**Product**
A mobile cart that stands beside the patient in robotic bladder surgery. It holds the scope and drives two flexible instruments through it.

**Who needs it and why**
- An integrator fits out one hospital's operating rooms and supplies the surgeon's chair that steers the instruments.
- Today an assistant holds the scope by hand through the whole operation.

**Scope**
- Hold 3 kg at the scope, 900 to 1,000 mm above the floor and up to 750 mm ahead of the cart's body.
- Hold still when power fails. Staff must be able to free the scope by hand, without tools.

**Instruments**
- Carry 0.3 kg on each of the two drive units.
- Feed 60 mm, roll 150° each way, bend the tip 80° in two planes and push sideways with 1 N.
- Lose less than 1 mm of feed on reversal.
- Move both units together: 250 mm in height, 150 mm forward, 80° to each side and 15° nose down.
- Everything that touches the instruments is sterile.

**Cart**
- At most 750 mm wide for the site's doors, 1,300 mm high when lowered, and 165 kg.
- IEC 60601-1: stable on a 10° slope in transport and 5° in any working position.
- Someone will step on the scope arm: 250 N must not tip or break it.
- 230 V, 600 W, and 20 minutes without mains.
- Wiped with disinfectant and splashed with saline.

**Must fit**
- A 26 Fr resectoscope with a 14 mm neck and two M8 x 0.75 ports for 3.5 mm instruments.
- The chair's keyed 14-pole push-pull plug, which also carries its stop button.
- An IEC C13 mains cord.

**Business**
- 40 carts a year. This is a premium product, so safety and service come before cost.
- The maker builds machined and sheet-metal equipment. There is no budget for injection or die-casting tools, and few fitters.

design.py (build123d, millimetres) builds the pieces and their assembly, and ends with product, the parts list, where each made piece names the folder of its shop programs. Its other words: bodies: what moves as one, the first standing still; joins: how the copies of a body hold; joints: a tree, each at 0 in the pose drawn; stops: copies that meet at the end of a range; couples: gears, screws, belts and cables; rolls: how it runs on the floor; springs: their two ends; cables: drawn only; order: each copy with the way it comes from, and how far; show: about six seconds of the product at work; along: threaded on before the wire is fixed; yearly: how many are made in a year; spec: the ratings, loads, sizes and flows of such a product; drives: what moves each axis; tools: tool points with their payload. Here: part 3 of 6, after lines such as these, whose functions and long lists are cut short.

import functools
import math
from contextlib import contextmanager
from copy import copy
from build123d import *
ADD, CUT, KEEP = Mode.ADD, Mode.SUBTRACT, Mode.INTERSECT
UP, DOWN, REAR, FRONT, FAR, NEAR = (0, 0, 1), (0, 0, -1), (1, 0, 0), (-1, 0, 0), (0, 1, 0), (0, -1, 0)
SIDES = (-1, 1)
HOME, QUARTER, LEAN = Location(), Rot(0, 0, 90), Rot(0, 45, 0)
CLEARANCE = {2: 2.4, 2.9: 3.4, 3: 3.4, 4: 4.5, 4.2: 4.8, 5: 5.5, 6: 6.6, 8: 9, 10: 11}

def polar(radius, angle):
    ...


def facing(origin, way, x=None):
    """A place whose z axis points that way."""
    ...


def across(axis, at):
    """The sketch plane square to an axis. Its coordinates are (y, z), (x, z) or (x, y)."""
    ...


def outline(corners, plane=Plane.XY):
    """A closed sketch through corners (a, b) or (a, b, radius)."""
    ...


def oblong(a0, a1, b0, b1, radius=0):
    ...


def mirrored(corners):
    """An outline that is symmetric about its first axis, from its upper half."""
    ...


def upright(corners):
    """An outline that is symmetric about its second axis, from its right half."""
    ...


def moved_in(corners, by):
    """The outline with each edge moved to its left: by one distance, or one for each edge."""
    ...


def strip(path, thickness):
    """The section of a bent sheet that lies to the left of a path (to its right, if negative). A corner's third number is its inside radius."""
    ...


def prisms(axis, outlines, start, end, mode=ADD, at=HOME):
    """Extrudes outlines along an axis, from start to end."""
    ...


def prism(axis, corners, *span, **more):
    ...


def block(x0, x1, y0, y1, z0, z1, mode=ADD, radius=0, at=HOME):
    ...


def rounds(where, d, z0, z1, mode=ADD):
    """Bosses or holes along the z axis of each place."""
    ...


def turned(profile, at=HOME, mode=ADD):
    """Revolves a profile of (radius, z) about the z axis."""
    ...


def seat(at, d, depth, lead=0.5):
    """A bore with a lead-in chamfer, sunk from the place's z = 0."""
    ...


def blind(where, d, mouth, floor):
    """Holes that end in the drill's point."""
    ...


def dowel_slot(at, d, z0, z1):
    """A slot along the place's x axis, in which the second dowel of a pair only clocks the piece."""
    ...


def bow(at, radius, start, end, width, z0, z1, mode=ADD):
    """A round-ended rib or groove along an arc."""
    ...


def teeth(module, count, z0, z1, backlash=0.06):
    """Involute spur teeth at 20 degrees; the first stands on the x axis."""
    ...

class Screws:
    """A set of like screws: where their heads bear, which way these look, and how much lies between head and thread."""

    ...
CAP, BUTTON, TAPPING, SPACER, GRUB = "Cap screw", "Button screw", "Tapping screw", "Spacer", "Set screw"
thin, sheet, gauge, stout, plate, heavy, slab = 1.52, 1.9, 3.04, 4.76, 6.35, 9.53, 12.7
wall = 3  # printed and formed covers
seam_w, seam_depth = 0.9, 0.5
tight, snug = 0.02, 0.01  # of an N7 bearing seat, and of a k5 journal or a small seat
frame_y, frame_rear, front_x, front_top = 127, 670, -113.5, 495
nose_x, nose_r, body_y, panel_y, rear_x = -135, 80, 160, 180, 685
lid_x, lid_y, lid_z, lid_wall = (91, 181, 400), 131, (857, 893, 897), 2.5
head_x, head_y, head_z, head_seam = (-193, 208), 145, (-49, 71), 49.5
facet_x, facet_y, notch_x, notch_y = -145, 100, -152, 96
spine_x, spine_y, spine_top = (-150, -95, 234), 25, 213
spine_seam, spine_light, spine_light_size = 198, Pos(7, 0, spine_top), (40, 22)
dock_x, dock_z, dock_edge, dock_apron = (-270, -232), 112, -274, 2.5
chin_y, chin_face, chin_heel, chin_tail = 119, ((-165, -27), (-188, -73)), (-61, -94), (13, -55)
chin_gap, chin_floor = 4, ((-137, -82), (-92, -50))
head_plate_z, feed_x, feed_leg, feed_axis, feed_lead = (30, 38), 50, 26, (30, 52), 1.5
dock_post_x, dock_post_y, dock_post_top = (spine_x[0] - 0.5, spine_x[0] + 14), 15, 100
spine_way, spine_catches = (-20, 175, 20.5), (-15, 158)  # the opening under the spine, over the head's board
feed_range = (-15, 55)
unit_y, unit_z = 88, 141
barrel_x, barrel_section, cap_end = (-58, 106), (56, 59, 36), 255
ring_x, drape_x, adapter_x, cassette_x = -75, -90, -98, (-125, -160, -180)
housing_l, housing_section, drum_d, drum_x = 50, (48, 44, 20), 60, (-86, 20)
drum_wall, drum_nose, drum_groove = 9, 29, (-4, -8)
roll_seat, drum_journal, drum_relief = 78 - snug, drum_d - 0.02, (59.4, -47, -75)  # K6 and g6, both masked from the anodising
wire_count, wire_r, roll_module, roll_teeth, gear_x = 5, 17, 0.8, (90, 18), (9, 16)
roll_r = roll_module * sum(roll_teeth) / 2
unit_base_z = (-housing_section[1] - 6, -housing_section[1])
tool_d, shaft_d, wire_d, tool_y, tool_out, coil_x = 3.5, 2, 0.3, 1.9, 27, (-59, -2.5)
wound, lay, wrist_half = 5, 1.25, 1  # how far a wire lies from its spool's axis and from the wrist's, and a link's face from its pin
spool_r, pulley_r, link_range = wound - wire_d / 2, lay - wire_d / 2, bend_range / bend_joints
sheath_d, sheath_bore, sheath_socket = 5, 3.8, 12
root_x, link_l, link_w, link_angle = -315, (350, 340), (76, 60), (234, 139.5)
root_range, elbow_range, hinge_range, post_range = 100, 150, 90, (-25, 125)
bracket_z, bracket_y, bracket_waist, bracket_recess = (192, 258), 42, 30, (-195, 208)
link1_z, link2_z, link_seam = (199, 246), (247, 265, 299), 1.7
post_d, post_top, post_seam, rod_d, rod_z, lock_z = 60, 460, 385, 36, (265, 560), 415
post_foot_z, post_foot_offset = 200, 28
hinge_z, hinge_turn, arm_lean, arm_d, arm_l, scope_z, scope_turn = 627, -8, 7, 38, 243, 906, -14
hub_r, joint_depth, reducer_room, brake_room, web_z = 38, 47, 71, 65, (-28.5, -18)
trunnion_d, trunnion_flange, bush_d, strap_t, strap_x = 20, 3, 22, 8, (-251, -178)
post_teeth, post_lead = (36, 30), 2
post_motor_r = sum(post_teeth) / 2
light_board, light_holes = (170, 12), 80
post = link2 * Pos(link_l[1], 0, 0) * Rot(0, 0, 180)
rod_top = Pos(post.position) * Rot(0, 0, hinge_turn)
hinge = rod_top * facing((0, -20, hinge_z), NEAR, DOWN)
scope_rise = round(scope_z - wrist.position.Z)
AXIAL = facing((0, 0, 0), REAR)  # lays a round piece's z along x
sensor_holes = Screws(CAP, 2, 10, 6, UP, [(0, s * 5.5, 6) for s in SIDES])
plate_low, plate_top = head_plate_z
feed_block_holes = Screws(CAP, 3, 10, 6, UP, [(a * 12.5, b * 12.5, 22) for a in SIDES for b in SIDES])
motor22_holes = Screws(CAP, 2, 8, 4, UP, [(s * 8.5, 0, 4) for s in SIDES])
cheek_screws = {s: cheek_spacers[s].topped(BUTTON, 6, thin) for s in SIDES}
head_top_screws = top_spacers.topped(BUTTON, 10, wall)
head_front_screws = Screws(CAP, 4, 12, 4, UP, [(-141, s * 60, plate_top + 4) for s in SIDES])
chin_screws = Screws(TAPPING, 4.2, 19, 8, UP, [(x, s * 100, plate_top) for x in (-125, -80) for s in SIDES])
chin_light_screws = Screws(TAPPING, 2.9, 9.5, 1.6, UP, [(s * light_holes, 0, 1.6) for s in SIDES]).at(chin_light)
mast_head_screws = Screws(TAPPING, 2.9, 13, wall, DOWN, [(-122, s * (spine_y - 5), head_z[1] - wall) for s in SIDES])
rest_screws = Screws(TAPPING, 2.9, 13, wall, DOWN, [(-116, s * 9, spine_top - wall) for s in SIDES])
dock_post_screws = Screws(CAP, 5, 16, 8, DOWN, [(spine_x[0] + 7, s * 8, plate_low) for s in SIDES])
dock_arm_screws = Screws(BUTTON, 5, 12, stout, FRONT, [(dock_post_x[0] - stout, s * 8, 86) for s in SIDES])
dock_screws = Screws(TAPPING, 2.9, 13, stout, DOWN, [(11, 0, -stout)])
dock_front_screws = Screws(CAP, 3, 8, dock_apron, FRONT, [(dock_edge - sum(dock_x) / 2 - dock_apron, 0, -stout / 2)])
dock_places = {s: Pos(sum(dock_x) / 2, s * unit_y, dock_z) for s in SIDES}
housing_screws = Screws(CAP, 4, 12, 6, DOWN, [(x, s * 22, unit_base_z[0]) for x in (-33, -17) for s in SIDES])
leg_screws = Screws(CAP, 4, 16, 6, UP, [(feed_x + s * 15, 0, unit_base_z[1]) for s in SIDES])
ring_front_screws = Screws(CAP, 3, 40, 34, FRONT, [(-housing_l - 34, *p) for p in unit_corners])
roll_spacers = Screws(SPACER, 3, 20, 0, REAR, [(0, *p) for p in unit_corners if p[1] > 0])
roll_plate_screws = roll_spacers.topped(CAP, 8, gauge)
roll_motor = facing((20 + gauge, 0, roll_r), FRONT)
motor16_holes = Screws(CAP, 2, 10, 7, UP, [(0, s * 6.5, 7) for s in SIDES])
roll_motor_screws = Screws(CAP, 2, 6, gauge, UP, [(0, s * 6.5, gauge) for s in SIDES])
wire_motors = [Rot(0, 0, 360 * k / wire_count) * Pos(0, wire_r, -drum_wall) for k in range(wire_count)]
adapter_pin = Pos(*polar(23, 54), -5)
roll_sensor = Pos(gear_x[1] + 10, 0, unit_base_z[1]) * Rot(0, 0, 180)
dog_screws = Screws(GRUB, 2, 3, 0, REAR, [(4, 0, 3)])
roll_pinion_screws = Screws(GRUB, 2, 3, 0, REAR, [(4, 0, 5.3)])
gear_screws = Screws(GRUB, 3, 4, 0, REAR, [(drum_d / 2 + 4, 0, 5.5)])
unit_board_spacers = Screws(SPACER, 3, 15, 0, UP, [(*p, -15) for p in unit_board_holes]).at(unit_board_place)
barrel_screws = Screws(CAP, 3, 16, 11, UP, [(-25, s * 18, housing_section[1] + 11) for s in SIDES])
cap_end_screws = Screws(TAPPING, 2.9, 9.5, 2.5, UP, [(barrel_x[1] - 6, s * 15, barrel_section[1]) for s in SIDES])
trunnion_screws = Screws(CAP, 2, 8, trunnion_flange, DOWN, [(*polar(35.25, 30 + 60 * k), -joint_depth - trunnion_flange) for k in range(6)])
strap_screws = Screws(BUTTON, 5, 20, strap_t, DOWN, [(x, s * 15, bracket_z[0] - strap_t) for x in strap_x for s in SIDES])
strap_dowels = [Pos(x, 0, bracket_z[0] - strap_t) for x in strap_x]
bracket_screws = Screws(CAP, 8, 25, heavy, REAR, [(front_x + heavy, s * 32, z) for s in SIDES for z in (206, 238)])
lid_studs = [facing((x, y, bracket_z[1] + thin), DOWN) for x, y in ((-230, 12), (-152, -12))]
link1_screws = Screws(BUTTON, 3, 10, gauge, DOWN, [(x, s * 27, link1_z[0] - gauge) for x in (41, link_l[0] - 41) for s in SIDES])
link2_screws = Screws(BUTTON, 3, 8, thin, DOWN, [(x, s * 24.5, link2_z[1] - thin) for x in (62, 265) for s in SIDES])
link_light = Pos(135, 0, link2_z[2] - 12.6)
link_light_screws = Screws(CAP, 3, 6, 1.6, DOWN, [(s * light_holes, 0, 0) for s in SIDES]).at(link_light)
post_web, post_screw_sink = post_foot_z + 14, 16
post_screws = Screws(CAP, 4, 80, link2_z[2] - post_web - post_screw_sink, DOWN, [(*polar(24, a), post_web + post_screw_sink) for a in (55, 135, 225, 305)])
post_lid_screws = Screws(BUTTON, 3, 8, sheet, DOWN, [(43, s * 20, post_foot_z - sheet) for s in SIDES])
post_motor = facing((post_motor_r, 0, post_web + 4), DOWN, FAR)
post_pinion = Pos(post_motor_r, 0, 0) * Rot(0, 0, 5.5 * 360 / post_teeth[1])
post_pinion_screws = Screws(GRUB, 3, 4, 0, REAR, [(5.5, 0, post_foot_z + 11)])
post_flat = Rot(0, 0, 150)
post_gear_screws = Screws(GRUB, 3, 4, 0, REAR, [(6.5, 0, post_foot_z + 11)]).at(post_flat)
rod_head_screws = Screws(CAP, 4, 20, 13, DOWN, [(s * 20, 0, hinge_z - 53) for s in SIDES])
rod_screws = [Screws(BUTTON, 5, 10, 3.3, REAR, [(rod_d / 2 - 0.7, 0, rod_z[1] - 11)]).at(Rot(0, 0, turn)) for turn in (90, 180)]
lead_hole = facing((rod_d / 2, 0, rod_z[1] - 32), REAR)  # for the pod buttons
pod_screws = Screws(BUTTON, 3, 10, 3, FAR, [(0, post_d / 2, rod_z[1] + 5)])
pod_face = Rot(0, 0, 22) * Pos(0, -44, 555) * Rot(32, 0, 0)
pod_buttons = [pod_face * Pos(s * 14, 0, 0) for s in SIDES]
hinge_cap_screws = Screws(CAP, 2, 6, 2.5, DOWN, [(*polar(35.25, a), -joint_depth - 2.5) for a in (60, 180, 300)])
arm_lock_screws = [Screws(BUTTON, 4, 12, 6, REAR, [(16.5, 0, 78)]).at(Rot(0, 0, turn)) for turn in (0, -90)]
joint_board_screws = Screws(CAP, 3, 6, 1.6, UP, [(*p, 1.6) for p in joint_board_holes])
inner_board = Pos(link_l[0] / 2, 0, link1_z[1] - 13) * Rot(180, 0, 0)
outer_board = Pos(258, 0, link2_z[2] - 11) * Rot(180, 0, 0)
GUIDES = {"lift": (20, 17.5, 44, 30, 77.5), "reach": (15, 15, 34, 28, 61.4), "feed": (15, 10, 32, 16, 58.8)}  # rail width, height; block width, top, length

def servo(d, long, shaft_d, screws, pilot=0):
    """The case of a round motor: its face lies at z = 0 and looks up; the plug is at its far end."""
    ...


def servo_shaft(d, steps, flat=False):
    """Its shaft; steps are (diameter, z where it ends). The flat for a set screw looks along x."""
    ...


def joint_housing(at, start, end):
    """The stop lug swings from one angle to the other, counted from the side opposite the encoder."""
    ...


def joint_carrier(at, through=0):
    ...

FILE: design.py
def make_feed_leg():
    """About the guide block's middle, on the head plate; the ear takes the lead screw's nut."""
    y, z, foot, top = feed_axis[0], feed_axis[1] - plate_top, GUIDES["feed"][3], unit_z + unit_base_z[0] - plate_top
    with BuildPart() as piece:
        block(-feed_leg, feed_leg, -16, y, foot, foot + 6)
        block(-feed_leg, feed_leg, -7, 7, foot, top, radius=3)
        block(-feed_leg, feed_leg, 18, y + 11, z - 11, z + 11)
        rounds(facing((0, y, z), REAR), 14, -feed_leg, feed_leg, CUT)
        feed_block_holes.clear()
        leg_screws.at(Pos(-feed_x, 0, unit_z - plate_top)).tap()
    return piece.part


@functools.cache
def head_cheek():
    low, seam = head_z[0], head_seam
    run = math.hypot(facet_x - head_x[0], head_y - facet_y)
    slant = Pos(facet_x, head_y, 0) * Rot(0, 0, 180 + math.degrees(math.atan2(head_y - facet_y, facet_x - head_x[0])))
    with BuildPart() as piece:
        prism("z", strip([(head_x[0], facet_y), (facet_x, head_y, 8), (head_x[1], head_y, 6), (head_x[1], 0.4)], -thin), low, seam)
        prism("y", [(9, low - 1), (9, low), (18, low, 16), (48, -5, 90), (run - 7, seam), (run + 1, seam), (run + 1, low - 1)], -3, 5, CUT, slant)
        prism("x", oblong(-10, lid_y + 2, low - 10, -7, 3), head_x[1] - 3, head_x[1] + 1, CUT)  # passes the lid
        block(-132, 187, head_y - 3, head_y, seam - 6, seam, CUT)
        prism("x", strip([(head_y, seam - 6), (head_y, seam, 1.6), (120, seam)], thin), -130, 185)  # flange
        cheek_screws[1].clear()
    return piece.part


def make_far_head_cheek():
    return head_cheek()


def make_near_head_cheek():
    return mirror(head_cheek(), Plane.XZ)


head_plan = mirrored([(head_x[0], facet_y, 10), (facet_x, head_y, 14), (head_x[1], head_y, 10)])[::-1]


@functools.cache
def head_top_body(inset):
    """The top cover as a solid; with an inset, the room under it."""
    with BuildPart() as solid:
        loft([outline(moved_in(head_plan, inset - 0.35), across("z", head_seam - 6)), outline(moved_in(head_plan, inset + 1.2), across("z", head_z[1] - inset))], ruled=True)
        fillet(solid.edges().group_by(Axis.Z)[-1], 7 - inset)
    return solid.part


head_top_notch = oblong(head_x[0] - 20, notch_x, -notch_y, notch_y, 8)
head_top_cuts = [oblong(notch_x - 8, dock_post_x[1] + 8, -dock_post_y - 1, dock_post_y + 1, 4), oblong(*spine_way[:2], -spine_way[2], spine_way[2], 4),
                 *(oblong(feed_x - feed_leg + feed_range[0] - 4, 155, s * unit_y - 9, s * unit_y + 9, 4) for s in SIDES)]


def make_head_top():
    with BuildPart() as piece:
        add(head_top_body(0))
        add(head_top_body(wall), mode=CUT)
        block(-300, 300, -200, 200, head_seam + 0.5, 100, KEEP)
        for cut in (head_top_notch, *head_top_cuts):
            prism("z", cut, head_seam, 100, CUT)
        for screws in (head_top_screws, mast_head_screws):
            screws.clear()
    return piece.part


def make_head_front():
    brow, (lip_x, lip_z) = head_x[0] + 3, (chin_face[0][0] + 5, chin_face[0][1] + 3)
    scoop, recess_y, recess_h, recess_depth = 380, 88, 28, 4
    face = facing(((brow + lip_x) / 2, 0, (44 + lip_z) / 2), (lip_z - 44, 0, brow - lip_x), FAR)
    with BuildPart() as piece:
        prism("y", [(brow, head_seam), (brow, 44), (lip_x, lip_z), (lip_x + 3.3, lip_z), (brow + wall, 44.6), (brow + wall, head_seam)], -head_y, head_y)
        prism("z", moved_in(head_plan, thin + 0.5), head_z[0], head_seam, KEEP)
        block(-recess_y - wall, recess_y + wall, -recess_h - wall, recess_h + wall, -recess_depth - wall, -1, radius=12, at=face)
        loft([face * outline(oblong(-recess_y - grow, recess_y + grow, -recess_h - grow, recess_h + grow, 9 + grow), across("z", z)) for z, grow in ((1, 1), (-recess_depth, -recess_depth))], mode=CUT)
        prism("z", mirrored([(brow, notch_y - 0.5), (notch_x - 0.5, notch_y - 0.5, 8)]), head_seam - 1, head_z[1] - 0.5)
        block(brow + wall, notch_x, wall - notch_y, notch_y - wall, head_seam - 1, 55, CUT)
        rounds(facing((0, 0, 58 + scoop), REAR), 2 * scoop, brow - 1, notch_x - 6, CUT)
        for s in SIDES:  # tabs
            block(brow + 3.5, -134, s * 52, s * 68, plate_top, plate_top + 4)
        head_front_screws.clear()
    return piece.part


chin_slope = math.degrees(math.atan2(chin_face[0][0] - chin_face[1][0], chin_face[0][1] - chin_face[1][1]))
chin_front = Pos((chin_face[0][0] + chin_face[1][0]) / 2, 0, (chin_face[0][1] + chin_face[1][1]) / 2) * Rot(0, chin_slope, 0) * facing((0, 0, 0), FRONT)

def make_chin():
    """Between its flanks its floor rises, and leaves a finger's room over the boom's nose at any tilt"""
    (toe, knee), tail = chin_floor, chin_tail[0]
    side = [(*chin_face[1], 3), (*chin_heel, 3), chin_tail, (tail, -46), (-150, -40), (-156, chin_face[0][1]), chin_face[0]]
    room = [*moved_in(side, wall)[:2], (tail + 1, chin_heel[1]), (tail + 1, 0), (chin_face[0][0] + 16.5, 0)]
    hollow = [toe, (toe[0], -100), (tail + 1, -100), (tail + 1, knee[1]), (*knee, 10)]
    plan = mirrored([(chin_face[1][0] - 2, chin_y - 13, 10), (-150, chin_y, 15), (30, chin_y)])[::-1]
    with BuildPart() as shell:
        prism("y", room, -chin_y, chin_y)
        prism("z", moved_in(plan, wall), -100, 0, KEEP)
        prism("y", moved_in(hollow, -wall), -chin_y, chin_y, CUT)
    with BuildPart() as piece:
        prism("y", side, -chin_y, chin_y)
        prism("z", plan, -100, 0, KEEP)
        add(shell.part, mode=CUT)
        rounds([Pos(at.position.X, at.position.Y) for at in chin_screws.places], 12, toe[1] + 2, plate_low)  # posts
        prism("y", hollow, wall - chin_y, chin_y - wall, CUT)
        chin_light_screws.boss(11.5)
        block(-94, 94, -15, 15, -wall - 1, 1, CUT, 5, chin_front)
        chin_screws.pilot()
        chin_light_screws.pilot()
    return piece.part


def make_chin_light():
    with BuildPart() as piece:
        block(-102, 102, -21, 21, 0, 2, radius=8)
    return piece.part


def hollow_post(x0, x1, half, top, corner, edge):
    with BuildPart() as solid:
        block(x0, x1, -half, half, head_z[1], top, radius=corner)
        fillet(solid.edges().group_by(Axis.Z)[-1], edge)
    return solid.part


def make_spine():
    x0, x1 = spine_x[1:]
    edge, under = spine_way[2], head_z[1] - wall
    catch = [(edge - 1.8, under - 5), (edge - 0.8, under - 5), (edge + 0.7, under - 1.5), (edge + 0.7, under - 0.5), (edge - 0.2, under), (edge - 0.2, under + 18), (spine_y - 2, under + 18), (spine_y - 2, under + 24), (edge - 1.8, under + 24)]
    with BuildPart() as seam:
        block(spine_seam, spine_seam + seam_w, -spine_y, spine_y, head_z[1], spine_top)
        prism("x", upright([(spine_y - 1 - seam_depth, 0), (spine_y - 1 - seam_depth, spine_top - seam_depth, 11 - seam_depth)]), x0, x1, CUT)
    with BuildPart() as piece:
        add(hollow_post(x0 - 30, x1, spine_y - 1, spine_top, 14, 11))
        add(hollow_post(x0 - 30, x1 - 2, spine_y - 3, spine_top - 2, 12, 9), mode=CUT)
        block(x0 - 31, x0, -spine_y, spine_y, 0, 300, CUT)
        block(head_x[1] - 8, x1 - 1, 4 - spine_y, spine_y - 4, head_z[1], head_z[1] + 2, radius=10)
        add(seam.part, mode=CUT)
        long, wide = (size / 2 + 0.2 for size in spine_light_size)
        block(-long - 2, long + 2, -wide - 2, wide + 2, -3.5, -1, at=spine_light)
        block(-long, long, -wide, wide, -1.5, 0, CUT, 3, spine_light)
        rounds(spine_light, 6, -4, 0, CUT)
        for x in spine_catches:
            prisms("x", [[(s * y, z) for y, z in catch] for s in SIDES], x, x + 12)
    return piece.part


def make_status_light():
    long, wide = (size / 2 for size in spine_light_size)
    with BuildPart() as piece:
        block(-long, long, -wide, wide, -1.5, 0.5, radius=3, at=spine_light)
    return piece.part


def make_spine_head():
    x0, x1 = spine_x[0], spine_x[1] - 0.5
    with BuildPart() as piece:
        add(hollow_post(x0, x1, spine_y + 1, spine_top, 8, 6))
        add(hollow_post(x0 + wall, x1 - wall, spine_y + 1 - wall, spine_top - wall, 5, 3), mode=CUT)
        mast_head_screws.boss(13)
        block(x0, x0 + 6, -dock_post_y - 0.4, dock_post_y + 0.4, head_z[1], dock_post_top + 0.5, CUT)
        prism("x", oblong(-17.5, 17.5, 138, 200, 3), x0, x0 + seam_depth, CUT)  # for the legend foil
        prism("x", oblong(-16, 16, 140, 152, 1), x0, x0 + 1.5, CUT)
        rounds(facing((x0, 0, 146), REAR), 6, 0, 5, CUT)
        rest_screws.clear()
        mast_head_screws.pilot()
    return piece.part


def make_status_display():
    with BuildPart() as piece:
        prism("x", oblong(-15.8, 15.8, 140.2, 151.8, 1), spine_x[0], spine_x[0] + 1.5)
    return piece.part


def make_cassette_rest():
    x0, x1, middle, lobe = -146, -108, 254, 33
    half = [(22, spine_top), (30, spine_top + 4, 5), (66, spine_top + 7, 27), (70, 290, 36), (20, 296, 60)]
    with BuildPart() as piece:
        prism("x", upright(half), x0, x1)
        for s in SIDES:
            rounds(facing((x0, s * lobe, middle), REAR), 61, 0, 17, CUT)
            prism("x", oblong(s * (lobe + 2) - 10, s * (lobe + 2) + 10, middle, middle + 36, 5), x0, x0 + 14, CUT)
            prism("x", oblong(s * lobe, s * 80, middle - 8, middle + 8), x0, x0 + 8, CUT)  # finger notches
            prism("x", [(s * lobe - 12, middle - 4, 2), (s * lobe + 12, middle - 4, 2), (s * lobe, middle + 17, 2)], x0, x1, CUT)
            rounds([facing((x0, s * lobe + y, middle - 14), REAR) for y in (-9, 3)], 3.5, 0, x1 - x0, CUT)
        prism("x", [(-11, 291, 1.5), (0, 277, 1.5), (11, 291, 1.5)], x0, x1, CUT)
        rest_screws.pilot()
    return piece.part


def make_dock_post():
    with BuildPart() as piece:
        block(*dock_post_x, -dock_post_y, dock_post_y, plate_top, dock_post_top)
        dock_post_screws.tap()
        dock_arm_screws.tap(15)
    return piece.part


def make_dock_arm():
    root = dock_post_x[0]
    with BuildPart() as piece:
        prism("y", strip([(root - stout, head_z[1] + 1), (root - stout, dock_z - stout, 5), (dock_edge, dock_z - stout)], -stout), -unit_y - 18, unit_y + 18)
        prism("z", mirrored([(dock_edge, unit_y + 18, 6), (dock_x[1] + 6, unit_y + 18, 6), (dock_x[1] + 6, 18, 15), (root + 1, 18)]), 0, 200, KEEP)
        dock_arm_screws.clear()
        for s in SIDES:
            dock_screws.at(dock_places[s]).clear()
            dock_front_screws.at(dock_places[s]).tap()
    return piece.part


def make_dock():
    half, axis, edge = (dock_x[1] - dock_x[0]) / 2, unit_z - dock_z, dock_edge - sum(dock_x) / 2
    with BuildPart() as piece:
        prism("y", [(-half, 0), (half, 0), (half, axis + 3, 2), (4 - half, axis + 3, 2)], -9, 9)
        prism("y", [(0, 0), (edge, 0), (edge, -stout - 2), (edge - dock_apron, -stout - 2), (edge - dock_apron, dock_apron, 1), (0, dock_apron)], -5, 5)
        rounds(facing((0, 0, axis), REAR), 13, -half, half, CUT)
        block(-4, 4, -10, 10, axis - 12, axis + 5, CUT)
        prisms("x", [oblong(s * 5, s * 6.5, 8, axis) for s in SIDES], -half, half, CUT)  # they let the jaws spring
        dock_screws.pilot()
        dock_front_screws.clear()
    return piece.part


def make_sheath_end():
    """The paddle on its outer side is for the fingers; its stem lies in the dock's notch."""
    half = (dock_x[1] - dock_x[0]) / 2
    with BuildPart() as piece:
        turned([(0, -half - 8), (4.5, -half - 8), (4.5, -half - 3), (8.5, -half - 3), (8.5, -half - 0.2), (6.4, -half - 0.2), (6.4, half + 0.2), (11, half + 0.2, 1), (11, half + 15, 2), (0, half + 15)])
        block(0, 10, -2, 2, -3.6, 3.6)
        prism("x", oblong(-12, 12, 1 - half, half - 1, 2), 9.4, 12)
        seat(Pos(0, 0, half + 15), sheath_bore, 2 * half + 23, 1)
        seat(facing((0, 0, -half - 8), DOWN), sheath_d + 0.1, sheath_socket)  # the sheath is bonded in
    return piece.part


# ---------------------------------------------------------------- motor unit


def barrel_plan(inset=0):
    a, b, r = barrel_section
    return oblong(inset - a, a - inset, inset - b, b - inset, r - inset)


def make_barrel():
    x0, x1 = barrel_x
    high = barrel_section[1]
    with BuildPart() as piece:
        prism("x", barrel_plan(), x0 - 16, x1)
        prism("x", barrel_plan(2.5), x0 - 16, x1, CUT)
        prism("y", [(x0 - 17, -high - 1), (x0 - 4, -high - 1), (x0 + 6, -25, 40), (x0 + 6, 35, 25), (x0 - 17, high - 1)], -60, 60, CUT)
        rounds(barrel_screws.places, 10, -barrel_screws.grip, 2)
        block(feed_x - feed_leg - 2, x1 + 6, -9, 9, -high, 5 - high, CUT, 4)
        barrel_screws.clear(6)
        cap_end_screws.clear()
    return piece.part


def make_end_cap():
    def body(inset, end):
        tail = oblong(inset - 47, 47 - inset, inset - 41, 50 - inset, 30 - inset)
        with BuildPart() as solid:
            loft([outline(barrel_plan(inset + 2.8), across("x", barrel_x[1])), outline(tail, across("x", end))], ruled=True)
            fillet(solid.edges().group_by(Axis.X)[-1], 18 - inset)
            prism("x", barrel_plan(inset + 2.8), barrel_x[1] - 12, barrel_x[1])
        return solid.part

    with BuildPart() as piece:
        add(body(0, cap_end))
        add(body(2.2, cap_end - 2.2), mode=CUT)
        rounds(cap_end_screws.places, 8, -3, -12)
        block(barrel_x[1] - 20, barrel_x[1] - 2, -9, 9, -60, -50, CUT, 4)
        cap_end_screws.pilot()
    return piece.part


def make_unit_base():
    with BuildPart() as piece:
        block(-housing_l, 126, -30, 30, *unit_base_z, radius=6)
        block(feed_x + feed_leg + 4, feed_x + feed_leg + 26, -6, 6, *unit_base_z, CUT, 5)  # harness
        housing_screws.clear()
        leg_screws.clear()
        unit_board_spacers.tap(6)
        sensor_holes.at(roll_sensor).tap(6)
    return piece.part


def make_unit_housing():
    a, b, r = housing_section
    with BuildPart() as piece:
        prism("x", oblong(-a, a, -b, b, r), -housing_l, 0)
        seat(AXIAL, roll_seat, 10)
        seat(facing((-housing_l, 0, 0), FRONT), roll_seat, 10)
        rounds(AXIAL, 74, -housing_l, 0, CUT)
        for screws in (housing_screws, ring_front_screws, roll_spacers, barrel_screws):
            screws.tap()
    return piece.part


def make_drum():
    """Its z axis points forward from its face. It slides through both bearings by hand, and retaining compound sets their inner rings."""
    r, shoulder, end = drum_journal / 2, housing_l + drum_x[0], drum_x[0] - drum_x[1]
    front, back = drum_groove
    with BuildPart() as piece:
        turned([(0, 0), (drum_nose - 1, 0), (drum_nose, -1), (drum_nose, front), (drum_nose - 1, front), (drum_nose - 1, back), (32, back), (32.5, back - 0.5), (32.5, shoulder),
                (r, shoulder), (r, end + 0.5), (r - 0.5, end), (26, end), (25.5, end + 0.5), (25.5, -drum_wall), (0, -drum_wall)])
        turned(oblong(drum_relief[0] / 2, drum_d, *drum_relief[1:]), mode=CUT)
        rounds(wire_motors, 6.1, 0, drum_wall, CUT)
        for place in wire_motors:
            motor16_holes.at(place).clear(2)
        rounds(adapter_pin, 3, -drum_wall, 6, CUT)
    return piece.part


def make_ring_gear():
    with BuildPart() as piece:
        teeth(roll_module, roll_teeth[0], *gear_x)
        turned([(0, 0), (32.5, 0), (32.5, 2), (34.5, 2), (34.5, gear_x[0]), (0, gear_x[0])])
        seat(facing((0, 0, 0), DOWN), drum_d + 0.02, 20)
        rounds(gear_screws.places, 3, -5, 2, CUT)
    return piece.part


def make_roll_encoder_ring():
    """Its hub holds its track clear of the pinion."""
    bore, low, high = (drum_d + 0.05) / 2, gear_x[1], drum_x[1] - 0.5
    with BuildPart() as piece:
        turned([(bore, low), (33, low), (33, low + 0.8), (37, low + 0.8), (37, high), (bore, high)])
    return piece.part


def pinion(module, count, bore, span, hub_d, hub_span, screws):
    with BuildPart() as piece:
        teeth(module, count, *span)
        rounds(HOME, hub_d, *hub_span)
        rounds(HOME, bore + 0.01, min(*span, *hub_span), max(*span, *hub_span), CUT)
        screws.tap(screws.length - 0.4)
    return piece.part


roll_pinion_z = (20 + gauge - gear_x[1], 20 + gauge - gear_x[0])


def make_roll_pinion():
    return pinion(roll_module, roll_teeth[1], 3, roll_pinion_z, 8, (3.4, roll_pinion_z[0]), roll_pinion_screws)


def make_roll_plate():
    with BuildPart() as piece:
        prism("x", [(-10, 34, 3), (-39, 24, 4), (-39, 37, 4), (-9, roll_r + 10, 6), (9, roll_r + 10, 6), (39, 37, 4), (39, 24, 4), (10, 34, 3)][::-1], 20, 20 + gauge)
        rounds(roll_motor, 6.2, 0, gauge, CUT)
        roll_plate_screws.clear()
        roll_motor_screws.at(roll_motor * Rot(0, 0, 90)).clear()
    return piece.part


def make_gear_motor():
    return servo(16, 78, 3, motor16_holes, 6)


def make_gear_motor_shaft():
    return servo_shaft(3, [(3, 14)], flat=True)


def make_front_ring():
    long = -ring_x - housing_l
    with BuildPart() as piece:  # its z axis points forward from the housing
        turned([(37, 0), (51.5, 0), (52, 0.5), (52, long - 3), (49, long), (34.25, long), (34.25, long - 2.6), (33, long - 2.6), (33, long - 8), (37, long - 12)])
        ring_front_screws.at(facing((-housing_l, 0, 0), FRONT).inverse()).clear()
        for s in SIDES:
            block(-9, 9, -6, 6, -5, 1, CUT, 3.5, facing((s * 52, 0, 13), (s, 0, 0)))
            rounds(Pos(s * 49.5, 0), 2.5, 0, 9, CUT)  # its lead
    return piece.part


def make_release_button():
    """It has the unit straighten the wrist, slacken the wires and draw the tool back, for a change of cassette."""
    with BuildPart() as piece:
        block(-6, 6, -9, 9, -5, 0.3, radius=3.5)
    return piece.part


def make_drape_ring():
    start, end = -ring_x - housing_l, -drape_x - housing_l
    with BuildPart() as piece:
        turned([(33, start), (49, start), (49, start + 5), (48.5, start + 6), (48.5, end - 4), (45, end), (33, end)])
        rounds(HOME, 2 * adapter_r + 0.4, end - collar_sunk, end, CUT)  # for the drape's collar
        rounds(collar_pegs, 4.2, end - collar_sunk - 5, end, CUT)
        ring_front_screws.at(facing((-housing_l, 0, 0), FRONT).inverse()).clear(8)
    return piece.part


# The sterile adapter and the cassette lie in the drum's frame.
adapter_top = drum_x[0] - adapter_x
cassette_z = [drum_x[0] - x for x in cassette_x]
wire_spots = [place * Pos(0, 0, drum_wall) * QUARTER for place in wire_motors]  # x points outward
cassette_pins = [Pos(s * 29, 0) for s in SIDES]
cassette_pin_hole, cassette_pin_slot = 4.3, 5.3
adapter_r, adapter_neck, collar_sunk, collar_pegs = 43, (40.6, 5, 8.6), 1.5, [Pos(s * 38, 0) for s in SIDES]
wire_z, knife_socket = adapter_top + 11, Pos(21, 0, cassette_z[1] - 0.3)
dog_w, dog_in, dog_spare, dog_taper = 3, 1.4, 0.8, 7
dog_h, coupling_top, disc_top, disc_flange, disc_room = dog_in + dog_spare, 7, adapter_top + 1.8, (7.5, 8.7), (7.3, 10.5)
spring_z, spring_d, spring_wire, spring_free = (adapter_top + 14.5, adapter_top + 23.5), 6.8, 0.6, 13
latch_w, latch_z, latch_spare, latch_turns = 10, 10, 0.5, [Rot(0, 0, turn) for turn in (55, 235)]
cassette_rim = adapter_top + latch_spare
cassette_floor, cassette_deck, spool_spare = cassette_rim + 4, spring_z[1] + 5, 1.8
fairlead_d, fairlead_spigot, fairlead_bore, fairlead_r, fairlead_floor = 18, 10, 6, 5.5, cassette_deck - 2.5
wire_ways = {(k, wrap): Pos(*polar(fairlead_bore / 2 - 0.25, 90 + 360 * k / wire_count + wrap * math.degrees(math.asin(wound / wire_r)))) for k in range(wire_count) for wrap in SIDES}
shaft_tube_x = cassette_x[2] - 97  # its end stays in the sheath's end at any feed


def dog(top, at=HOME):
    for s in SIDES:
        block(s * dog_w / 2, s * 5, -5, 5, top - dog_h, top, CUT, at=at)


def dog_slot(top, at=HOME):
    """For the dog that ends at that height. Its flanks taper: they lead the dog in, and the spring seats it without play, clear of floor and shoulder."""
    slope = math.tan(math.radians(dog_taper))
    prism("y", upright([(dog_w / 2 - slope * rise, top + rise) for rise in (-dog_in, dog_spare)]), -5, 5, CUT, at)


def make_coupling():
    with BuildPart() as piece:
        rounds(HOME, 8, 0.5, coupling_top)
        dog(coupling_top)
        rounds(HOME, 3.01, 0.5, coupling_top, CUT)
        dog_screws.tap(2.6)
    return piece.part


def make_drive_disc():
    """It passes the drive through the sterile adapter, in which its flange floats and forms a labyrinth."""
    with BuildPart() as piece:
        rounds(HOME, 8, coupling_top - dog_in, disc_top)
        rounds(HOME, 12, *disc_flange)
        dog_slot(coupling_top)
        dog(disc_top, QUARTER)
    return piece.part


def make_drape_collar():
    """The sterile drape comes bonded to its lip. Two pegs keep it still in the drape ring, and the adapter turns in it, behind a labyrinth"""
    (neck, under, brim), low, gap = adapter_neck, drum_x[0] - drape_x - collar_sunk, 0.5
    with BuildPart() as piece:
        turned([(33, low), (adapter_r, low), (adapter_r, brim - gap), (neck + gap, brim - gap), (neck + gap, under - gap), (33, under - gap)])
        for at in collar_pegs:
            turned([(0, low - 4), (1.5, low - 4), (2, low - 3.5), (2, low), (0, low)], at)
    return piece.part


def make_adapter():
    """Three tongues of its skirt snap into the drum's groove; it pulls off by hand with 60 N."""
    neck, under, brim = adapter_neck
    bore, edge, thick, root = drum_nose + 0.15, drum_groove[0], 2.3, adapter_top - 2
    with BuildPart() as tongues:
        turned([(bore, root), (bore, edge + 0.13), (drum_nose - 0.5, edge - 0.52), (drum_nose - 0.5, edge - 1), (bore, edge - 3), (bore + thick, edge - 3), (bore + thick, root)])
        prism("z", [polar(80 if k % 4 in (1, 2) else 20, 120 * (k // 4) + (12, 12, 108, 108)[k % 4]) for k in range(12)], edge - 3, root, CUT)
    with BuildPart() as piece:
        turned([(0, disc_room[0]), (28, disc_room[0]), (28, under), (neck, under), (neck, brim), (adapter_r, brim), (adapter_r, adapter_top, 3), (0, adapter_top)])
        for k in range(3):  # ribs centre it, and each tongue stands in a pocket
            bow(HOME, bore + 1, 120 * k + 21, 120 * k + 99, 2, edge, 5)
            bow(HOME, bore + 0.75, 120 * k - 13, 120 * k + 13, 5.4, 5, root, CUT)
        add(tongues.part)
        for turn in latch_turns:
            prism("x", [(33.8, 6.3), (38.9, 6.3), (38.9, latch_z), (37.8, latch_z), (37.8, adapter_top), (33.8, adapter_top)], -latch_w / 2 - 0.3, latch_w / 2 + 0.3, CUT, turn)
        rounds(cassette_pins, 4, adapter_top, adapter_top + 4)
        rounds(wire_spots, 12.6, *disc_room, CUT)
        rounds(wire_spots, 8.4, 0, adapter_top, CUT)
    return piece.part


def make_adapter_base():
    """It shuts the discs in, and stands on the drum's face, where a dowel clocks it."""
    high = disc_room[0]
    with BuildPart() as piece:
        turned([(0, high - 2.2), (26, high - 2.2), (26, 0), (27.95, 0), (27.95, high), (0, high)])
        rounds(adapter_pin, 7, 5, 5 + high)
        rounds(adapter_pin, 3.2, 5, 10.5, CUT)
        rounds(wire_spots, 8.6, 0, high, CUT)
        rounds(wire_spots, 12.6, disc_flange[0] - dog_spare, high, CUT)
    return piece.part


def make_cassette_base():
    """One pin of the adapter locates it in a round hole; the other clocks it in a slot, which takes up the scatter of their distance."""
    span, (locating, clocking) = (cassette_rim, cassette_floor), cassette_pins
    with BuildPart() as piece:
        rounds(HOME, 70.9, *span)
        rounds(wire_spots, 10.4, *span, CUT)
        rounds(locating, cassette_pin_hole, *span, CUT)
        with BuildSketch(Plane(clocking * Pos(0, 0, cassette_rim))):
            SlotOverall(cassette_pin_slot, cassette_pin_hole)
        extrude(amount=cassette_floor - cassette_rim, mode=CUT)
        for turn in latch_turns:
            block(-latch_w / 2 - 1, latch_w / 2 + 1, 33.8, 36, *span, CUT, at=turn)
    return piece.part


spool_flange, spool_barrel = 14, (wire_z - 3, wire_z + 2)


def make_spool():
    """It lifts against its spring until the turning motor has found both slots. Its wire's pull keeps it to one side of its bearings,
    and bends the upper journal with 53 MPa at the peak."""
    foot, flange, r, (low, high), shoulder, top = disc_top - dog_in, cassette_floor + spool_spare, spool_flange / 2, spool_barrel, spring_z[0], cassette_deck + 1
    with BuildPart() as piece:
        turned([(0, foot), (5, foot), (5, flange), (r, flange), (r, low), (spool_r, low), (spool_r, high), (r, high), (r, shoulder), (2, shoulder, 0.6), (2, top - 0.5), (1.5, top), (0, top)])
        dog_slot(disc_top, QUARTER)
        rounds(facing((0, 0, wire_z), REAR), 1.2, -5, 5, CUT)  # the wire's crimp
    return piece.part


def make_fairlead():
    """Its hard, polished trumpet turns the wires toward the shaft. Each has its own hole, and the jaw's two coil sheaths seat on the front face."""
    low, r, bore, spigot = wire_z + wire_d / 2, fairlead_d / 2, fairlead_bore / 2, fairlead_spigot / 2
    with BuildPart() as piece:
        turned([(0, fairlead_floor), (bore, fairlead_floor), (bore, low, fairlead_r), (r, low, 0.4), (r, spring_z[1]), (spigot, spring_z[1], 0.5), (spigot, cassette_deck - 0.5), (spigot - 0.5, cassette_deck), (0, cassette_deck)])
        rounds(list(wire_ways.values()), 0.4, fairlead_floor, cassette_deck, CUT)
    return piece.part


def make_spool_spring():
    return tube(spring_d - 2 * spring_wire, spring_d, 0, spring_z[1] - spring_z[0])


def make_shaft_tube():
    """The rigid first stretch of the instrument's shaft; it bridges the gap to the dock, and buckles at 280 N."""
    return tube(shaft_d - 0.6, shaft_d, cassette_z[1] + 8, drum_x[0] - shaft_tube_x)


@functools.cache
def make_cassette():
    """The spools' springs hold it out against its barbs. Pushed home, the barbs pass their ledges by more than both prints scatter."""
    z, (step, face, tip) = cassette_rim, cassette_z
    with BuildPart() as piece:
        turned([(35.5, z), (38, z), (38, step), (35.5, step), (35, face, 6), (12, face + 1), (10, face + 11, 2), (5, face + 12), (4, tip), (shaft_d / 2 + 0.1, tip), (shaft_d / 2 + 0.1, face + 8), (9, face - 1.5), (32.6, face - 2.5, 3.5),
                (33, cassette_deck), (0, cassette_deck), (0, spring_z[1]), (35.5, spring_z[1])])
        seat(facing((0, 0, spring_z[1]), DOWN), fairlead_spigot + 0.2, cassette_deck - spring_z[1])
        rounds(wire_spots, 4.4, spring_z[1], cassette_deck, CUT)
        half = latch_w / 2
        for turn in latch_turns:  # pinched at their pads, both latches let go
            for s in SIDES:
                block(s * half, s * (half + 1), 34, 39, z, z + 21, CUT, at=turn)
            prism("x", [(35, 7.2), (37.2, 7.2), (38.5, latch_z - 0.6), (38.5, latch_z), (37.6, latch_z), (37.6, z + 3), (39, z + 3), (39, z + 11), (36, z + 11), (36, spring_z[1]), (35, spring_z[1])], -half, half, at=turn)
            prism("y", oblong(-5, 5, step + 5, step + 21, 2), 34, 36.2, at=turn)  # finger grip
        rounds([Pos(*polar(17, 40)), Pos(*polar(26, -12))], 3, face - 4, face + 2, CUT)  # vents for the sterilising gas
        rounds([Pos(*polar(26, 54 + 72 * k)) for k in range(5)], 7, spring_z[1], cassette_deck, CUT)
    return piece.part


def make_knife_cassette():
    with BuildPart() as piece:
        add(make_cassette())
        rounds(knife_socket, 6.1, -4, 0, CUT)
        rounds(knife_socket, 8.2, 0, 2, CUT)
    return piece.part


def make_knife_socket():
    with BuildPart() as piece:
        turned([(0, -10), (3, -10), (3, 0), (4, 0), (4, 1), (2, 1), (2, -7), (0, -7)])
    return piece.part


# ---------------------------------------------------------------- scope holder

root_joint = Pos(root_x, 0, link1_z[1])


def make_bracket():
    low, high = bracket_z
    with BuildPart() as piece:
        prism("z", mirrored([(root_x + 52, bracket_y, 6), (nose_x - 12, bracket_y, 10), (nose_x, 50, 3), (front_x, 50)]), low, high)
        prism("z", mirrored([(root_x - bracket_y, bracket_y, bracket_y), (-180, bracket_y)]), link1_z[1] + 1, high)
        for s in SIDES:
            prism("y", oblong(root_x + 40, *bracket_recess, link1_z[1] + 1, 3.5), s * bracket_waist, s * bracket_y, CUT)
        for pocket in ((strap_x[0] + 11, strap_x[1] - 12), (strap_x[1] + 12, nose_x - 3)):
            block(*pocket, -20, 20, low, link1_z[1] + 1, CUT, 12)
        joint_carrier(root_joint, 8)
        rounds(root_joint, 16, 0, 13, CUT)
        block(root_x, front_x + 10, -4, 4, high - 6.5, high, CUT)  # harness
        rounds(lid_studs, 3.4, 0, 13, CUT)
        blind(strap_dowels, 8, 0, 22)
        for screws in (bracket_screws, strap_screws):
            screws.tap()
    return piece.part


def make_bracket_strap():
    """It makes a fork of the bracket. A foot of 250 N on the post is 3.7 kN at each cheek; at 354 N the cart tips."""
    low, high = bracket_z[0] - strap_t, bracket_z[0]
    with BuildPart() as piece:
        prism("z", mirrored([(root_x - 17, 15, 15), (strap_x[0] - 4, 26, 20), (strap_x[1] + 10, 26, 6)]), low, high)
        seat(Pos(root_x, 0, high), bush_d - tight, strap_t)
        rounds(strap_dowels[0], 8, 0, strap_t, CUT)
        dowel_slot(strap_dowels[1], 8, 0, strap_t)
        strap_screws.clear()
    return piece.part


def make_trunnion_bush():
    return tube(trunnion_d, bush_d, -strap_t, 0)


def make_trunnion():
    """It shuts the root's hub from below, and runs in the fork's lower cheek."""
    r, spigot, top = trunnion_d / 2 - 0.02, brake_room / 2 - 0.025, -joint_depth
    cheek = bracket_z[0] - link1_z[1]
    end = cheek - strap_t
    with BuildPart() as piece:
        turned([(0, end), (r - 0.5, end), (r, end + 0.5), (r, cheek + 0.5, 0.5), (28, cheek + 0.5), (28, top - trunnion_flange), (hub_r, top - trunnion_flange), (hub_r, top),
                (spigot, top), (spigot, top + 3), (30, top + 3), (30, top), (0, top)])
        block(25, hub_r, -10, 10, top, top + 3, CUT)  # harness
        rounds(trunnion_screws.places, CLEARANCE[2], -trunnion_flange, 0, CUT)
    return piece.part


def make_bracket_lid():
    with BuildPart() as piece:
        prism("z", mirrored([(root_x - bracket_y, bracket_y, bracket_y), (nose_x + 2, bracket_y)]), bracket_z[1], bracket_z[1] + thin)
        rounds(lid_studs, 3, 0, thin, CUT)  # flush studs
    return piece.part


link1_plan = oblong(-hub_r, link_l[0] + hub_r, -hub_r, hub_r, hub_r)
link1_joints = [Pos(0, 0, link1_z[1]), Pos(link_l[0], 0, link1_z[1]) * Rot(0, 0, 180)]


def make_inner_link():
    low, high = link1_z
    with BuildPart() as piece:
        prism("z", link1_plan, low, high)
        block(50, link_l[0] - 50, 3.5 - hub_r, hub_r - 3.5, low, high - 3.5, CUT, 10)
        block(0, link_l[0], -10, 10, low, high + web_z[0], CUT)
        for s in SIDES:
            block((link_l[0] - link_seam) / 2, (link_l[0] + link_seam) / 2, s * (hub_r - seam_depth), s * hub_r, low, high, CUT)
        board_screws = joint_board_screws.at(inner_board)
        board_screws.boss(12, 9)
        board_screws.tap()
        for place, limit in zip(link1_joints, (root_range, elbow_range)):
            joint_housing(place, -limit, limit)
        for screws in (link1_screws, trunnion_screws.at(link1_joints[0])):
            screws.tap()
    return piece.part


def make_inner_link_lid():
    with BuildPart() as piece:
        prism("z", mirrored([(18, hub_r), (link_l[0] + hub_r, hub_r, hub_r)]), link1_z[0] - gauge, link1_z[0])
        rounds(HOME, 2 * hub_r + 0.6, link1_z[0] - gauge, link1_z[0], CUT)  # the trunnion
        link1_screws.clear()
    return piece.part


def make_outer_link():
    hub_low, low, high = link2_z
    half, far, light = link_w[1] / 2, link_l[1], link_light.position.X
    tip = Pos(far, 0, 0) * Rot(0, 0, 180)
    board_screws = joint_board_screws.at(outer_board)
    with BuildPart() as piece:
        prism("z", mirrored([(0, half), (far + half, half, half)]), low, high)
        rounds(HOME, 2 * hub_r, hub_low, high)
        fillet(piece.edges().filter_by(Axis.Z).filter_by(lambda edge: 20 < edge.center().X < 30), 10)
        block(42, far - 42, -20, 20, low, high - 8, CUT, 8)
        block(link_light.position.X - light_holes, far - 42, -20, 20, low, high - 4, CUT, 8)
        block(-7.5, far, -7.5, 7.5, hub_low, high - 8, CUT, 7.4)  # harness
        block(far - 60, far, -16.3, 16.3, low, high - 4, CUT, 6)
        rounds(tip, rod_d + 4, low, high, CUT)
        for screws in (link_light_screws, board_screws):
            screws.boss(high - screws.places[0].position.Z - screws.grip, 8)
        block(light - 68, light + 68, -3.5, 3.5, low, high, CUT, 3.4)
        block(light - 73, light + 73, -6, 6, high - 2, high, CUT, 5.9)
        rounds(tip * Pos(duct_x, 0), 4, high - 5, high, CUT)  # the rod lock's lead
        joint_carrier(Pos(0, 0, link1_z[1]))
        post_screws.at(tip).clear()
        for screws in (link2_screws, link_light_screws, board_screws):
            screws.tap()
    return piece.part


def make_outer_link_lid():
    z = link2_z[1]
    with BuildPart() as piece:
        prism("y", strip([(hub_r + 0.3, link2_z[0] + 1), (hub_r + 0.3, z, 1.6), (link_l[1] - post_foot_offset - post_d / 2 - 1, z)], -thin), -29, 29)
        for s in SIDES:
            block(hub_r, hub_r + 8, s * 11, s * 30, link2_z[0], z, CUT)
        link2_screws.clear()
    return piece.part


def make_link_light():
    with BuildPart() as piece:
        block(-72.8, 72.8, -5.8, 5.8, 0, 2, radius=5.7)
    return piece.part


post_plan = oblong(-post_d / 2, post_foot_offset + post_d / 2, -post_d / 2, post_d / 2, post_d / 2)
post_well, post_screw_top = post_web + 8, 412
post_home = Pos(-13.5, 0, post_well)  # its switch sees the nut at the bottom
conduit_d, conduit_wall, conduit_leg, conduit_x, conduit_y, cord_grip_z = 6, 0.7, 18, (-3, 21), 9, (505, 515)
conduit_r, conduit_low = (conduit_x[1] - conduit_x[0]) / 2, post_well + conduit_d / 2 + 0.5
post_gear_z = (post_foot_z + 2, post_foot_z + 9)
post_washer_d, post_washer_t = 9, 0.8  # ISO 7093 M3
post_bearing_screws = Screws(CAP, 3, 8, post_washer_t, UP, [(*polar(12.5, a), post_well + post_washer_t) for a in (115, 295)])


def make_post_foot():
    motor = Pos(post_motor_r, 0)
    with BuildPart() as piece:
        prism("z", post_plan, post_foot_z, link2_z[1])
        rounds(HOME, 56.6, post_foot_z, post_web, CUT)
        rounds(motor, 36, post_foot_z, post_web, CUT)
        rounds(HOME, rod_d + 2, post_well, link2_z[1], CUT)
        block(0, post_motor_r, -14, 14, post_well, link2_z[1], CUT)
        rounds(motor, 28, post_web + 4, link2_z[1], CUT)
        rounds(motor, 10.1, post_web, post_web + 4, CUT)
        seat(Pos(0, 0, post_well), 19 - snug, 6)
        rounds(HOME, 15, post_web, post_well, CUT)
        motor22_holes.at(post_motor).clear()
        post_screws.clear(post_screw_sink)
        for screws in (sensor_holes.at(post_home), post_bearing_screws):
            screws.tap(post_well - post_web)
        post_lid_screws.tap()
        for screws in (post_pinion_screws.at(post_pinion), post_gear_screws):
            rounds(screws.places, 3.4, 3, 30, CUT)  # for the key
    return piece.part


def make_post_washer():
    """Two lap over the bearing's outer ring, and keep it in its seat while the screw pulls the rod down."""
    return tube(3.2, post_washer_d, -post_washer_t, 0)


def make_post_lid():
    with BuildPart() as piece:
        prism("z", post_plan, post_foot_z - sheet, post_foot_z)
        post_lid_screws.clear()
        rounds(Pos(-23, 0), 4, post_foot_z - sheet, post_foot_z, CUT)  # drain
    return piece.part


def make_post_motor():
    return servo(22, 62, 4, motor22_holes, 10)

def make_post_motor_shaft():
    return servo_shaft(4, [(4, post_web + 4 - post_gear_z[0])], flat=True)


def make_post_pinion():
    return pinion(1, post_teeth[1], 4, post_gear_z, 11, (post_gear_z[1], post_web - 0.5), post_pinion_screws)


def make_post_gear():
    with BuildPart() as piece:
        teeth(1, post_teeth[0], *post_gear_z)
        rounds(HOME, 10, post_gear_z[1], post_well - 6)
        rounds(HOME, 14, post_gear_z[1], post_web - 0.5)
        rounds(HOME, 6.01, post_gear_z[0], post_well, CUT)
        rounds(post_gear_screws.places, 3, -4.5, 1, CUT)
    return piece.part


def make_post_screw():
    with BuildPart() as piece:
        turned([(0, post_gear_z[0]), (3, post_gear_z[0]), (3, post_well), (5, post_well), (5, post_screw_top), (0, post_screw_top)])
        block(2.5, 4, -3, 3, post_gear_z[0], post_web, CUT, at=post_flat)
    return piece.part


def make_post_nut():
    with BuildPart() as piece:
        turned([(5.05, rod_z[0] - 4), (17.5, rod_z[0] - 4), (17.5, rod_z[0]), (13.98, rod_z[0]), (13.98, rod_z[0] + 20), (5.05, rod_z[0] + 20)])
        rounds(Pos(conduit_x[0], conduit_y), conduit_d + 1, rod_z[0] - 4, rod_z[0] + 20, CUT)
    return piece.part


def conduit(d, bore=0, mode=ADD):
    (long, short), y, z = conduit_x, conduit_y, conduit_low + conduit_r
    with BuildLine() as path:
        Line((long, y, post_screw_top), (long, y, z))
        ThreePointArc((long, y, z), (long + conduit_r, y, conduit_low), (short, y, z))
        Line((short, y, z), (short, y, z + conduit_leg))
    with BuildSketch(Plane((long, y, post_screw_top))) as section:
        Circle(d / 2)
        if bore:
            Circle(bore / 2, mode=CUT)
    sweep(section.sketch, path.line, mode=mode)


def make_conduit():
    """It stands still and leads the rod's cable through the nut and past the screw."""
    with BuildPart() as piece:
        conduit(conduit_d, conduit_d - 2 * conduit_wall)
    return piece.part


def make_conduit_foot():
    with BuildPart() as piece:
        block(5, 19, conduit_y - 4.9, conduit_y + 4.9, post_well, post_well + 9)
        conduit(conduit_d + 0.1, mode=CUT)
        rounds(facing((sum(conduit_x) / 2, conduit_y, conduit_low + conduit_r), FAR), 2 * conduit_r, -conduit_d / 2 - 0.15, conduit_d / 2 + 0.15, CUT)
    return piece.part


def make_cord_grip():
    return tube(4, 26.08, *cord_grip_z)


lock_flat, lock_seat, lock_l, lock_nose, key_w, key_l, keyway_w = post_d / 2 - 2, 46, 46, 16, 6, 15, 6.03
lock_place, can_place = (facing((x, 0, lock_z), REAR) for x in (lock_flat, post_d / 2))
duct_w, duct_r, duct_x, lock_lead_z = 5, (21.2, 25.5), 24, lock_z - 18.5
lock_screws = Screws(CAP, 4, 40, 34, UP, [(s * 7, s * 13, 34) for s in SIDES]).at(lock_place)
can_screws = Screws(BUTTON, 3, 12, 6.5, DOWN, [(post_d / 2 + 25, 0, lock_z - 28.5)])


def make_post_tube():
    low, high, r = link2_z[2], post_top - 8, post_d / 2
    with BuildPart() as piece:
        turned([(20, low), (r - 0.5, low), (r, low + 0.5), (r, high - 0.5), (r - 0.5, high), (21.5, high), (21, high - 0.5), (21, high - 70), (20, high - 70)])
        turned(oblong(r - seam_depth, r, post_seam - seam_w, post_seam), mode=CUT)
        block(lock_flat, r, -r, r, lock_z - lock_seat / 2, lock_z + lock_seat / 2, CUT)  # the lock's seat
        rounds(lock_place, lock_nose, -12, 1, CUT)
        block(0, duct_r[1], -duct_w / 2, duct_w / 2, low, high, CUT)  # the lock's lead
        rounds(facing((duct_x, 0, lock_lead_z), REAR), 4.5, 0, 8, CUT)
        lock_screws.tap(10)
        post_screws.tap()
    return piece.part


def make_post_bush():
    low, r = post_top - 75, rod_d / 2 + 0.05
    with BuildPart() as piece:
        turned([(r, low), (20.5, low), (21.02, low + 1), (21.02, post_top - 8), (post_d / 2, post_top - 8), (post_d / 2, post_top - 2), (post_d / 2 - 2, post_top), (r + 0.5, post_top), (r, post_top - 0.5)])
        rounds(lock_place, lock_nose + 0.5, -15, 0, CUT)  # the lock's nose pins the bush
    return piece.part


def make_lead_duct():
    """It lies in the tube's groove, below the bore, and shuts the lock's lead off from rod and nut."""
    low, high, half = link2_z[2], lock_lead_z + 5, duct_w / 2 - 0.1
    with BuildPart() as piece:
        block(*duct_r, -half, half, low, high)
        block(duct_r[0] + 1.2, duct_r[1], 1.2 - half, half - 1.2, low, high - 2, CUT)
    return piece.part


def make_rod():
    (low, high), r = rod_z, rod_d / 2
    with BuildPart() as piece:
        turned([(14.5, low), (r - 0.5, low), (r, low + 0.5), (r, high - 0.5), (r - 0.5, high), (14.5, high), (14, high - 0.5), (14, high - 22), (13, high - 22), (13, low + 22), (14, low + 22), (14, low + 0.5)])
        half = keyway_w / 2
        prism("x", oblong(-half, half, lock_z - post_range[1] - key_l / 2, lock_z - post_range[0] + key_l / 2, key_w / 2), r - 2.5, r + 1, CUT)  # keyway
        rounds(lead_hole, 6, -7, 1, CUT)
        for screws in rod_screws:
            screws.clear(2)
    return piece.part


def make_rod_lock():
    """Its parallel key guides the rod. Without power it presses the rod against the bush, which takes up the play of both."""
    nose_end = rod_d / 2 + 0.4 - lock_flat
    with BuildPart() as piece:
        turned([(0, nose_end), (lock_nose / 2 - 0.02, nose_end), (lock_nose / 2 - 0.02, 0), (22, 0), (22, lock_l), (0, lock_l)], lock_place)
        block(-key_w / 2, key_w / 2, -key_l / 2, key_l / 2, rod_d / 2 - 2.49 - lock_flat, nose_end, radius=key_w / 2, at=lock_place)
        lock_screws.clear(lock_l)
        can_screws.tap()
    return piece.part


def make_lock_can():
    with BuildPart() as piece:
        turned([(22.15, -post_d / 2), (28.5, -post_d / 2), (28.5, 48), (27.5, 48), (27.5, 54, 3), (0, 55), (0, 51), (22.15, 51)], can_place)
        rounds(HOME, post_d + 0.6, link2_z[2], post_top, CUT)
        block(-5, 7, -40, 40, link2_z[2], post_top, CUT)
        can_screws.clear()
    return piece.part


def make_rod_head():
    low, high = rod_z[1], hinge_z - 40
    with BuildPart() as piece:
        turned([(7, low - 20), (13.5, low - 20), (13.98, low - 19), (13.98, low), (26.5, low), (27, low + 0.5), (27, high - 0.5), (26.5, high), (7, high)])
        block(-4, 4, 0, 23, high - 14, high, CUT, 3.9)  # harness
        rod_head_screws.clear(14)
        pod_screws.tap()
        for screws in rod_screws:
            screws.at(rod_top.inverse() * post).tap(7.5)
    return piece.part


def make_pod():
    low, high, r = 514, rod_z[1] + 14, post_d / 2

    def lip(inset):
        with BuildPart() as solid:
            prism("z", upright([(33 - inset, inset - 64, 12 - inset), (27 - inset, 0)]), low + 14 - inset * 6, high - inset, at=Rot(0, 0, 22))
            block(-60, 60, -60, 60, -inset, 60, CUT, at=pod_face)
        return solid.part

    with BuildPart() as piece:
        rounds(HOME, 2 * r, low, high)
        add(lip(0))
        add(lip(2.5), mode=CUT)
        rounds(HOME, 54.3, low, high, CUT)
        rounds(pod_buttons, 12.2, -4, 1, CUT)
        rounds([rod_top.inverse() * post * screws.places[0] for screws in rod_screws], 11, 0, 15, CUT)
        pod_screws.clear()
    return piece.part


def make_hinge_housing():
    with BuildPart() as piece:
        rounds(HOME, 2 * hub_r, -joint_depth, 0)
        block(0, 40, -24, 24, -joint_depth, 0)
        fillet(piece.edges().filter_by(Axis.Z).filter_by(lambda edge: 20 < edge.center().X < 35), 7)
        joint_housing(HOME, -hinge_range, hinge_range)
        rod_head_screws.at(hinge.inverse() * rod_top).tap()
        hinge_cap_screws.tap()
        rounds(facing((40, 0, -39), REAR), 7, -9, 0, CUT)  # harness
    return piece.part


def make_hinge_cap():
    with BuildPart() as piece:
        turned([(0, -joint_depth - 2.5), (hub_r, -joint_depth - 2.5, 0.8), (hub_r, -joint_depth), (32.45, -joint_depth), (32.45, 3 - joint_depth), (31, 3 - joint_depth), (31, -joint_depth - 0.5), (0, -joint_depth - 0.5)])
        rounds(hinge_cap_screws.places, CLEARANCE[2], -2.5, 0, CUT)
    return piece.part


arm_foot = 46


def make_knuckle():
    with BuildPart() as piece:
        rounds(HOME, 2 * hub_r, 1, 25)
        block(0, arm_foot, -17, 17, 1, 25, radius=5)
        fillet(piece.edges().filter_by(Axis.Z).filter_by(lambda edge: 30 < edge.center().X < 36), 7)
        fillet(piece.edges().group_by(Axis.Z)[-1], 4)
        joint_carrier(HOME)
        rounds(HOME, 15, 1, 21, CUT)
        rounds(facing((0, 0, 13), REAR), 14, 0, arm_foot, CUT)
    return piece.part


arm_top, bar_z, bar_lead_z = arm_l - 38, (119, 187), 148
arm_screws = Screws(CAP, 3, 8, 2.5, REAR, [(arm_d / 2 + 2.5, 0, bar_lead_z + s * 21) for s in SIDES])


def make_arm_spigot():
    low, high = arm_foot - 20, arm_foot + 44
    with BuildPart() as piece:
        turned([(3.5, low), (6.5, low), (7.025, low + 1.5), (7.025, arm_foot), (10.48, arm_foot), (10.48, high - 1), (10, high), (3.5, high)])
        for screws in arm_lock_screws:
            screws.tap(7.5)
    return piece.part


def make_upper_arm():
    r = arm_d / 2
    with BuildPart() as piece:
        turned([(11, arm_foot), (16.5, arm_foot), (17, arm_foot + 0.5), (17, arm_foot + 38), (r, arm_foot + 52), (r, arm_top - 0.5), (r - 0.5, arm_top), (12, arm_top), (12, arm_top - 27), (11, arm_top - 27),
                (11, arm_top - 32), (10, arm_top - 32), (10, arm_foot + 45), (10.5, arm_foot + 45), (10.5, arm_foot + 0.5)])
        rounds(facing((r, 0, bar_lead_z), REAR), 6, -10, 1, CUT)
        arm_screws.tap(9.5)
        for screws in arm_lock_screws:
            screws.clear(1)
    return piece.part


def make_release_bar():
    with BuildPart() as piece:
        prism("x", oblong(-4.5, 4.5, *bar_z, 3), arm_d / 2 - 1, arm_d / 2 + 5.5)
        rounds(HOME, arm_d, *bar_z, CUT)
        arm_screws.clear(4)
    return piece.part


def make_ball_socket():
    with BuildPart() as piece:
        turned([(0, arm_top - 24), (12, arm_top - 24), (12, arm_top), (20, arm_top), (20, arm_l + 5, 4), (0, arm_l + 5)])
        rounds([facing((0, 19, arm_top + z), FAR) for z in (7, 28)], 8, 0, 4)
        with Locations((0, 0, arm_l)):
            Sphere(13.02, mode=CUT)
    return piece.part


def make_ball_stud():
    shoulder = scope_rise - 20
    with BuildPart() as piece:
        Sphere(13)
        rounds(HOME, 11, 0, shoulder)
        rounds(HOME, 8, shoulder, shoulder + 10)
    return piece.part


# The scope's clamp opens by hand, without power or tool: two turns of the thumb nut, then bolt and cap fold aside
clamp_l, clamp_y, clamp_top, clamp_gap, scope_neck, liner_d = 26, 21.5, 12.5, 1.5, 14, 18
clamp_pin, clamp_pin_y, clamp_pin_z, eye_r, eye_w, fork_w, fork_depth = 3, 17, -6, 4.5, 5.9, 6.1, 5
clamp_pins = {s: facing((0, s * clamp_pin_y, clamp_pin_z), REAR) for s in SIDES}
fork_floor, fork_back = clamp_pin_z - fork_depth - fork_w / 2, clamp_pin_y - eye_r - 0.5
bolt_d, bolt_top = 4, 24
bolt_slot = (2.5, bolt_d / 2 + 0.05 - clamp_pin_y)  # half its width, and its end


def folds_to(half, thick):
    """How far a leaf of that half width and half thickness folds outward before it lies on the floor of its fork."""
    floor, out = fork_depth + math.sqrt((fork_w / 2) ** 2 - half**2), clamp_y - clamp_pin_y
    return round(90 + math.degrees(math.acos(thick / math.hypot(floor, out)) - math.atan2(out, floor)), 1)


def make_clamp_saddle():
    with BuildPart() as piece:
        prism("x", upright([(13, -20, 2), (clamp_y, -16, 1), (clamp_y, -clamp_gap, eye_r)]), -clamp_l / 2, clamp_l / 2)
        rounds(AXIAL, liner_d, -clamp_l, clamp_l, CUT)
        for s in SIDES:
            prism("y", oblong(-fork_w / 2, fork_w / 2, fork_floor, 10, fork_w / 2), s * fork_back, s * clamp_y, CUT)
        rounds(list(clamp_pins.values()), clamp_pin, -clamp_l, clamp_l, CUT)
        rounds(HOME, 8, -20, 0, CUT)
    return piece.part
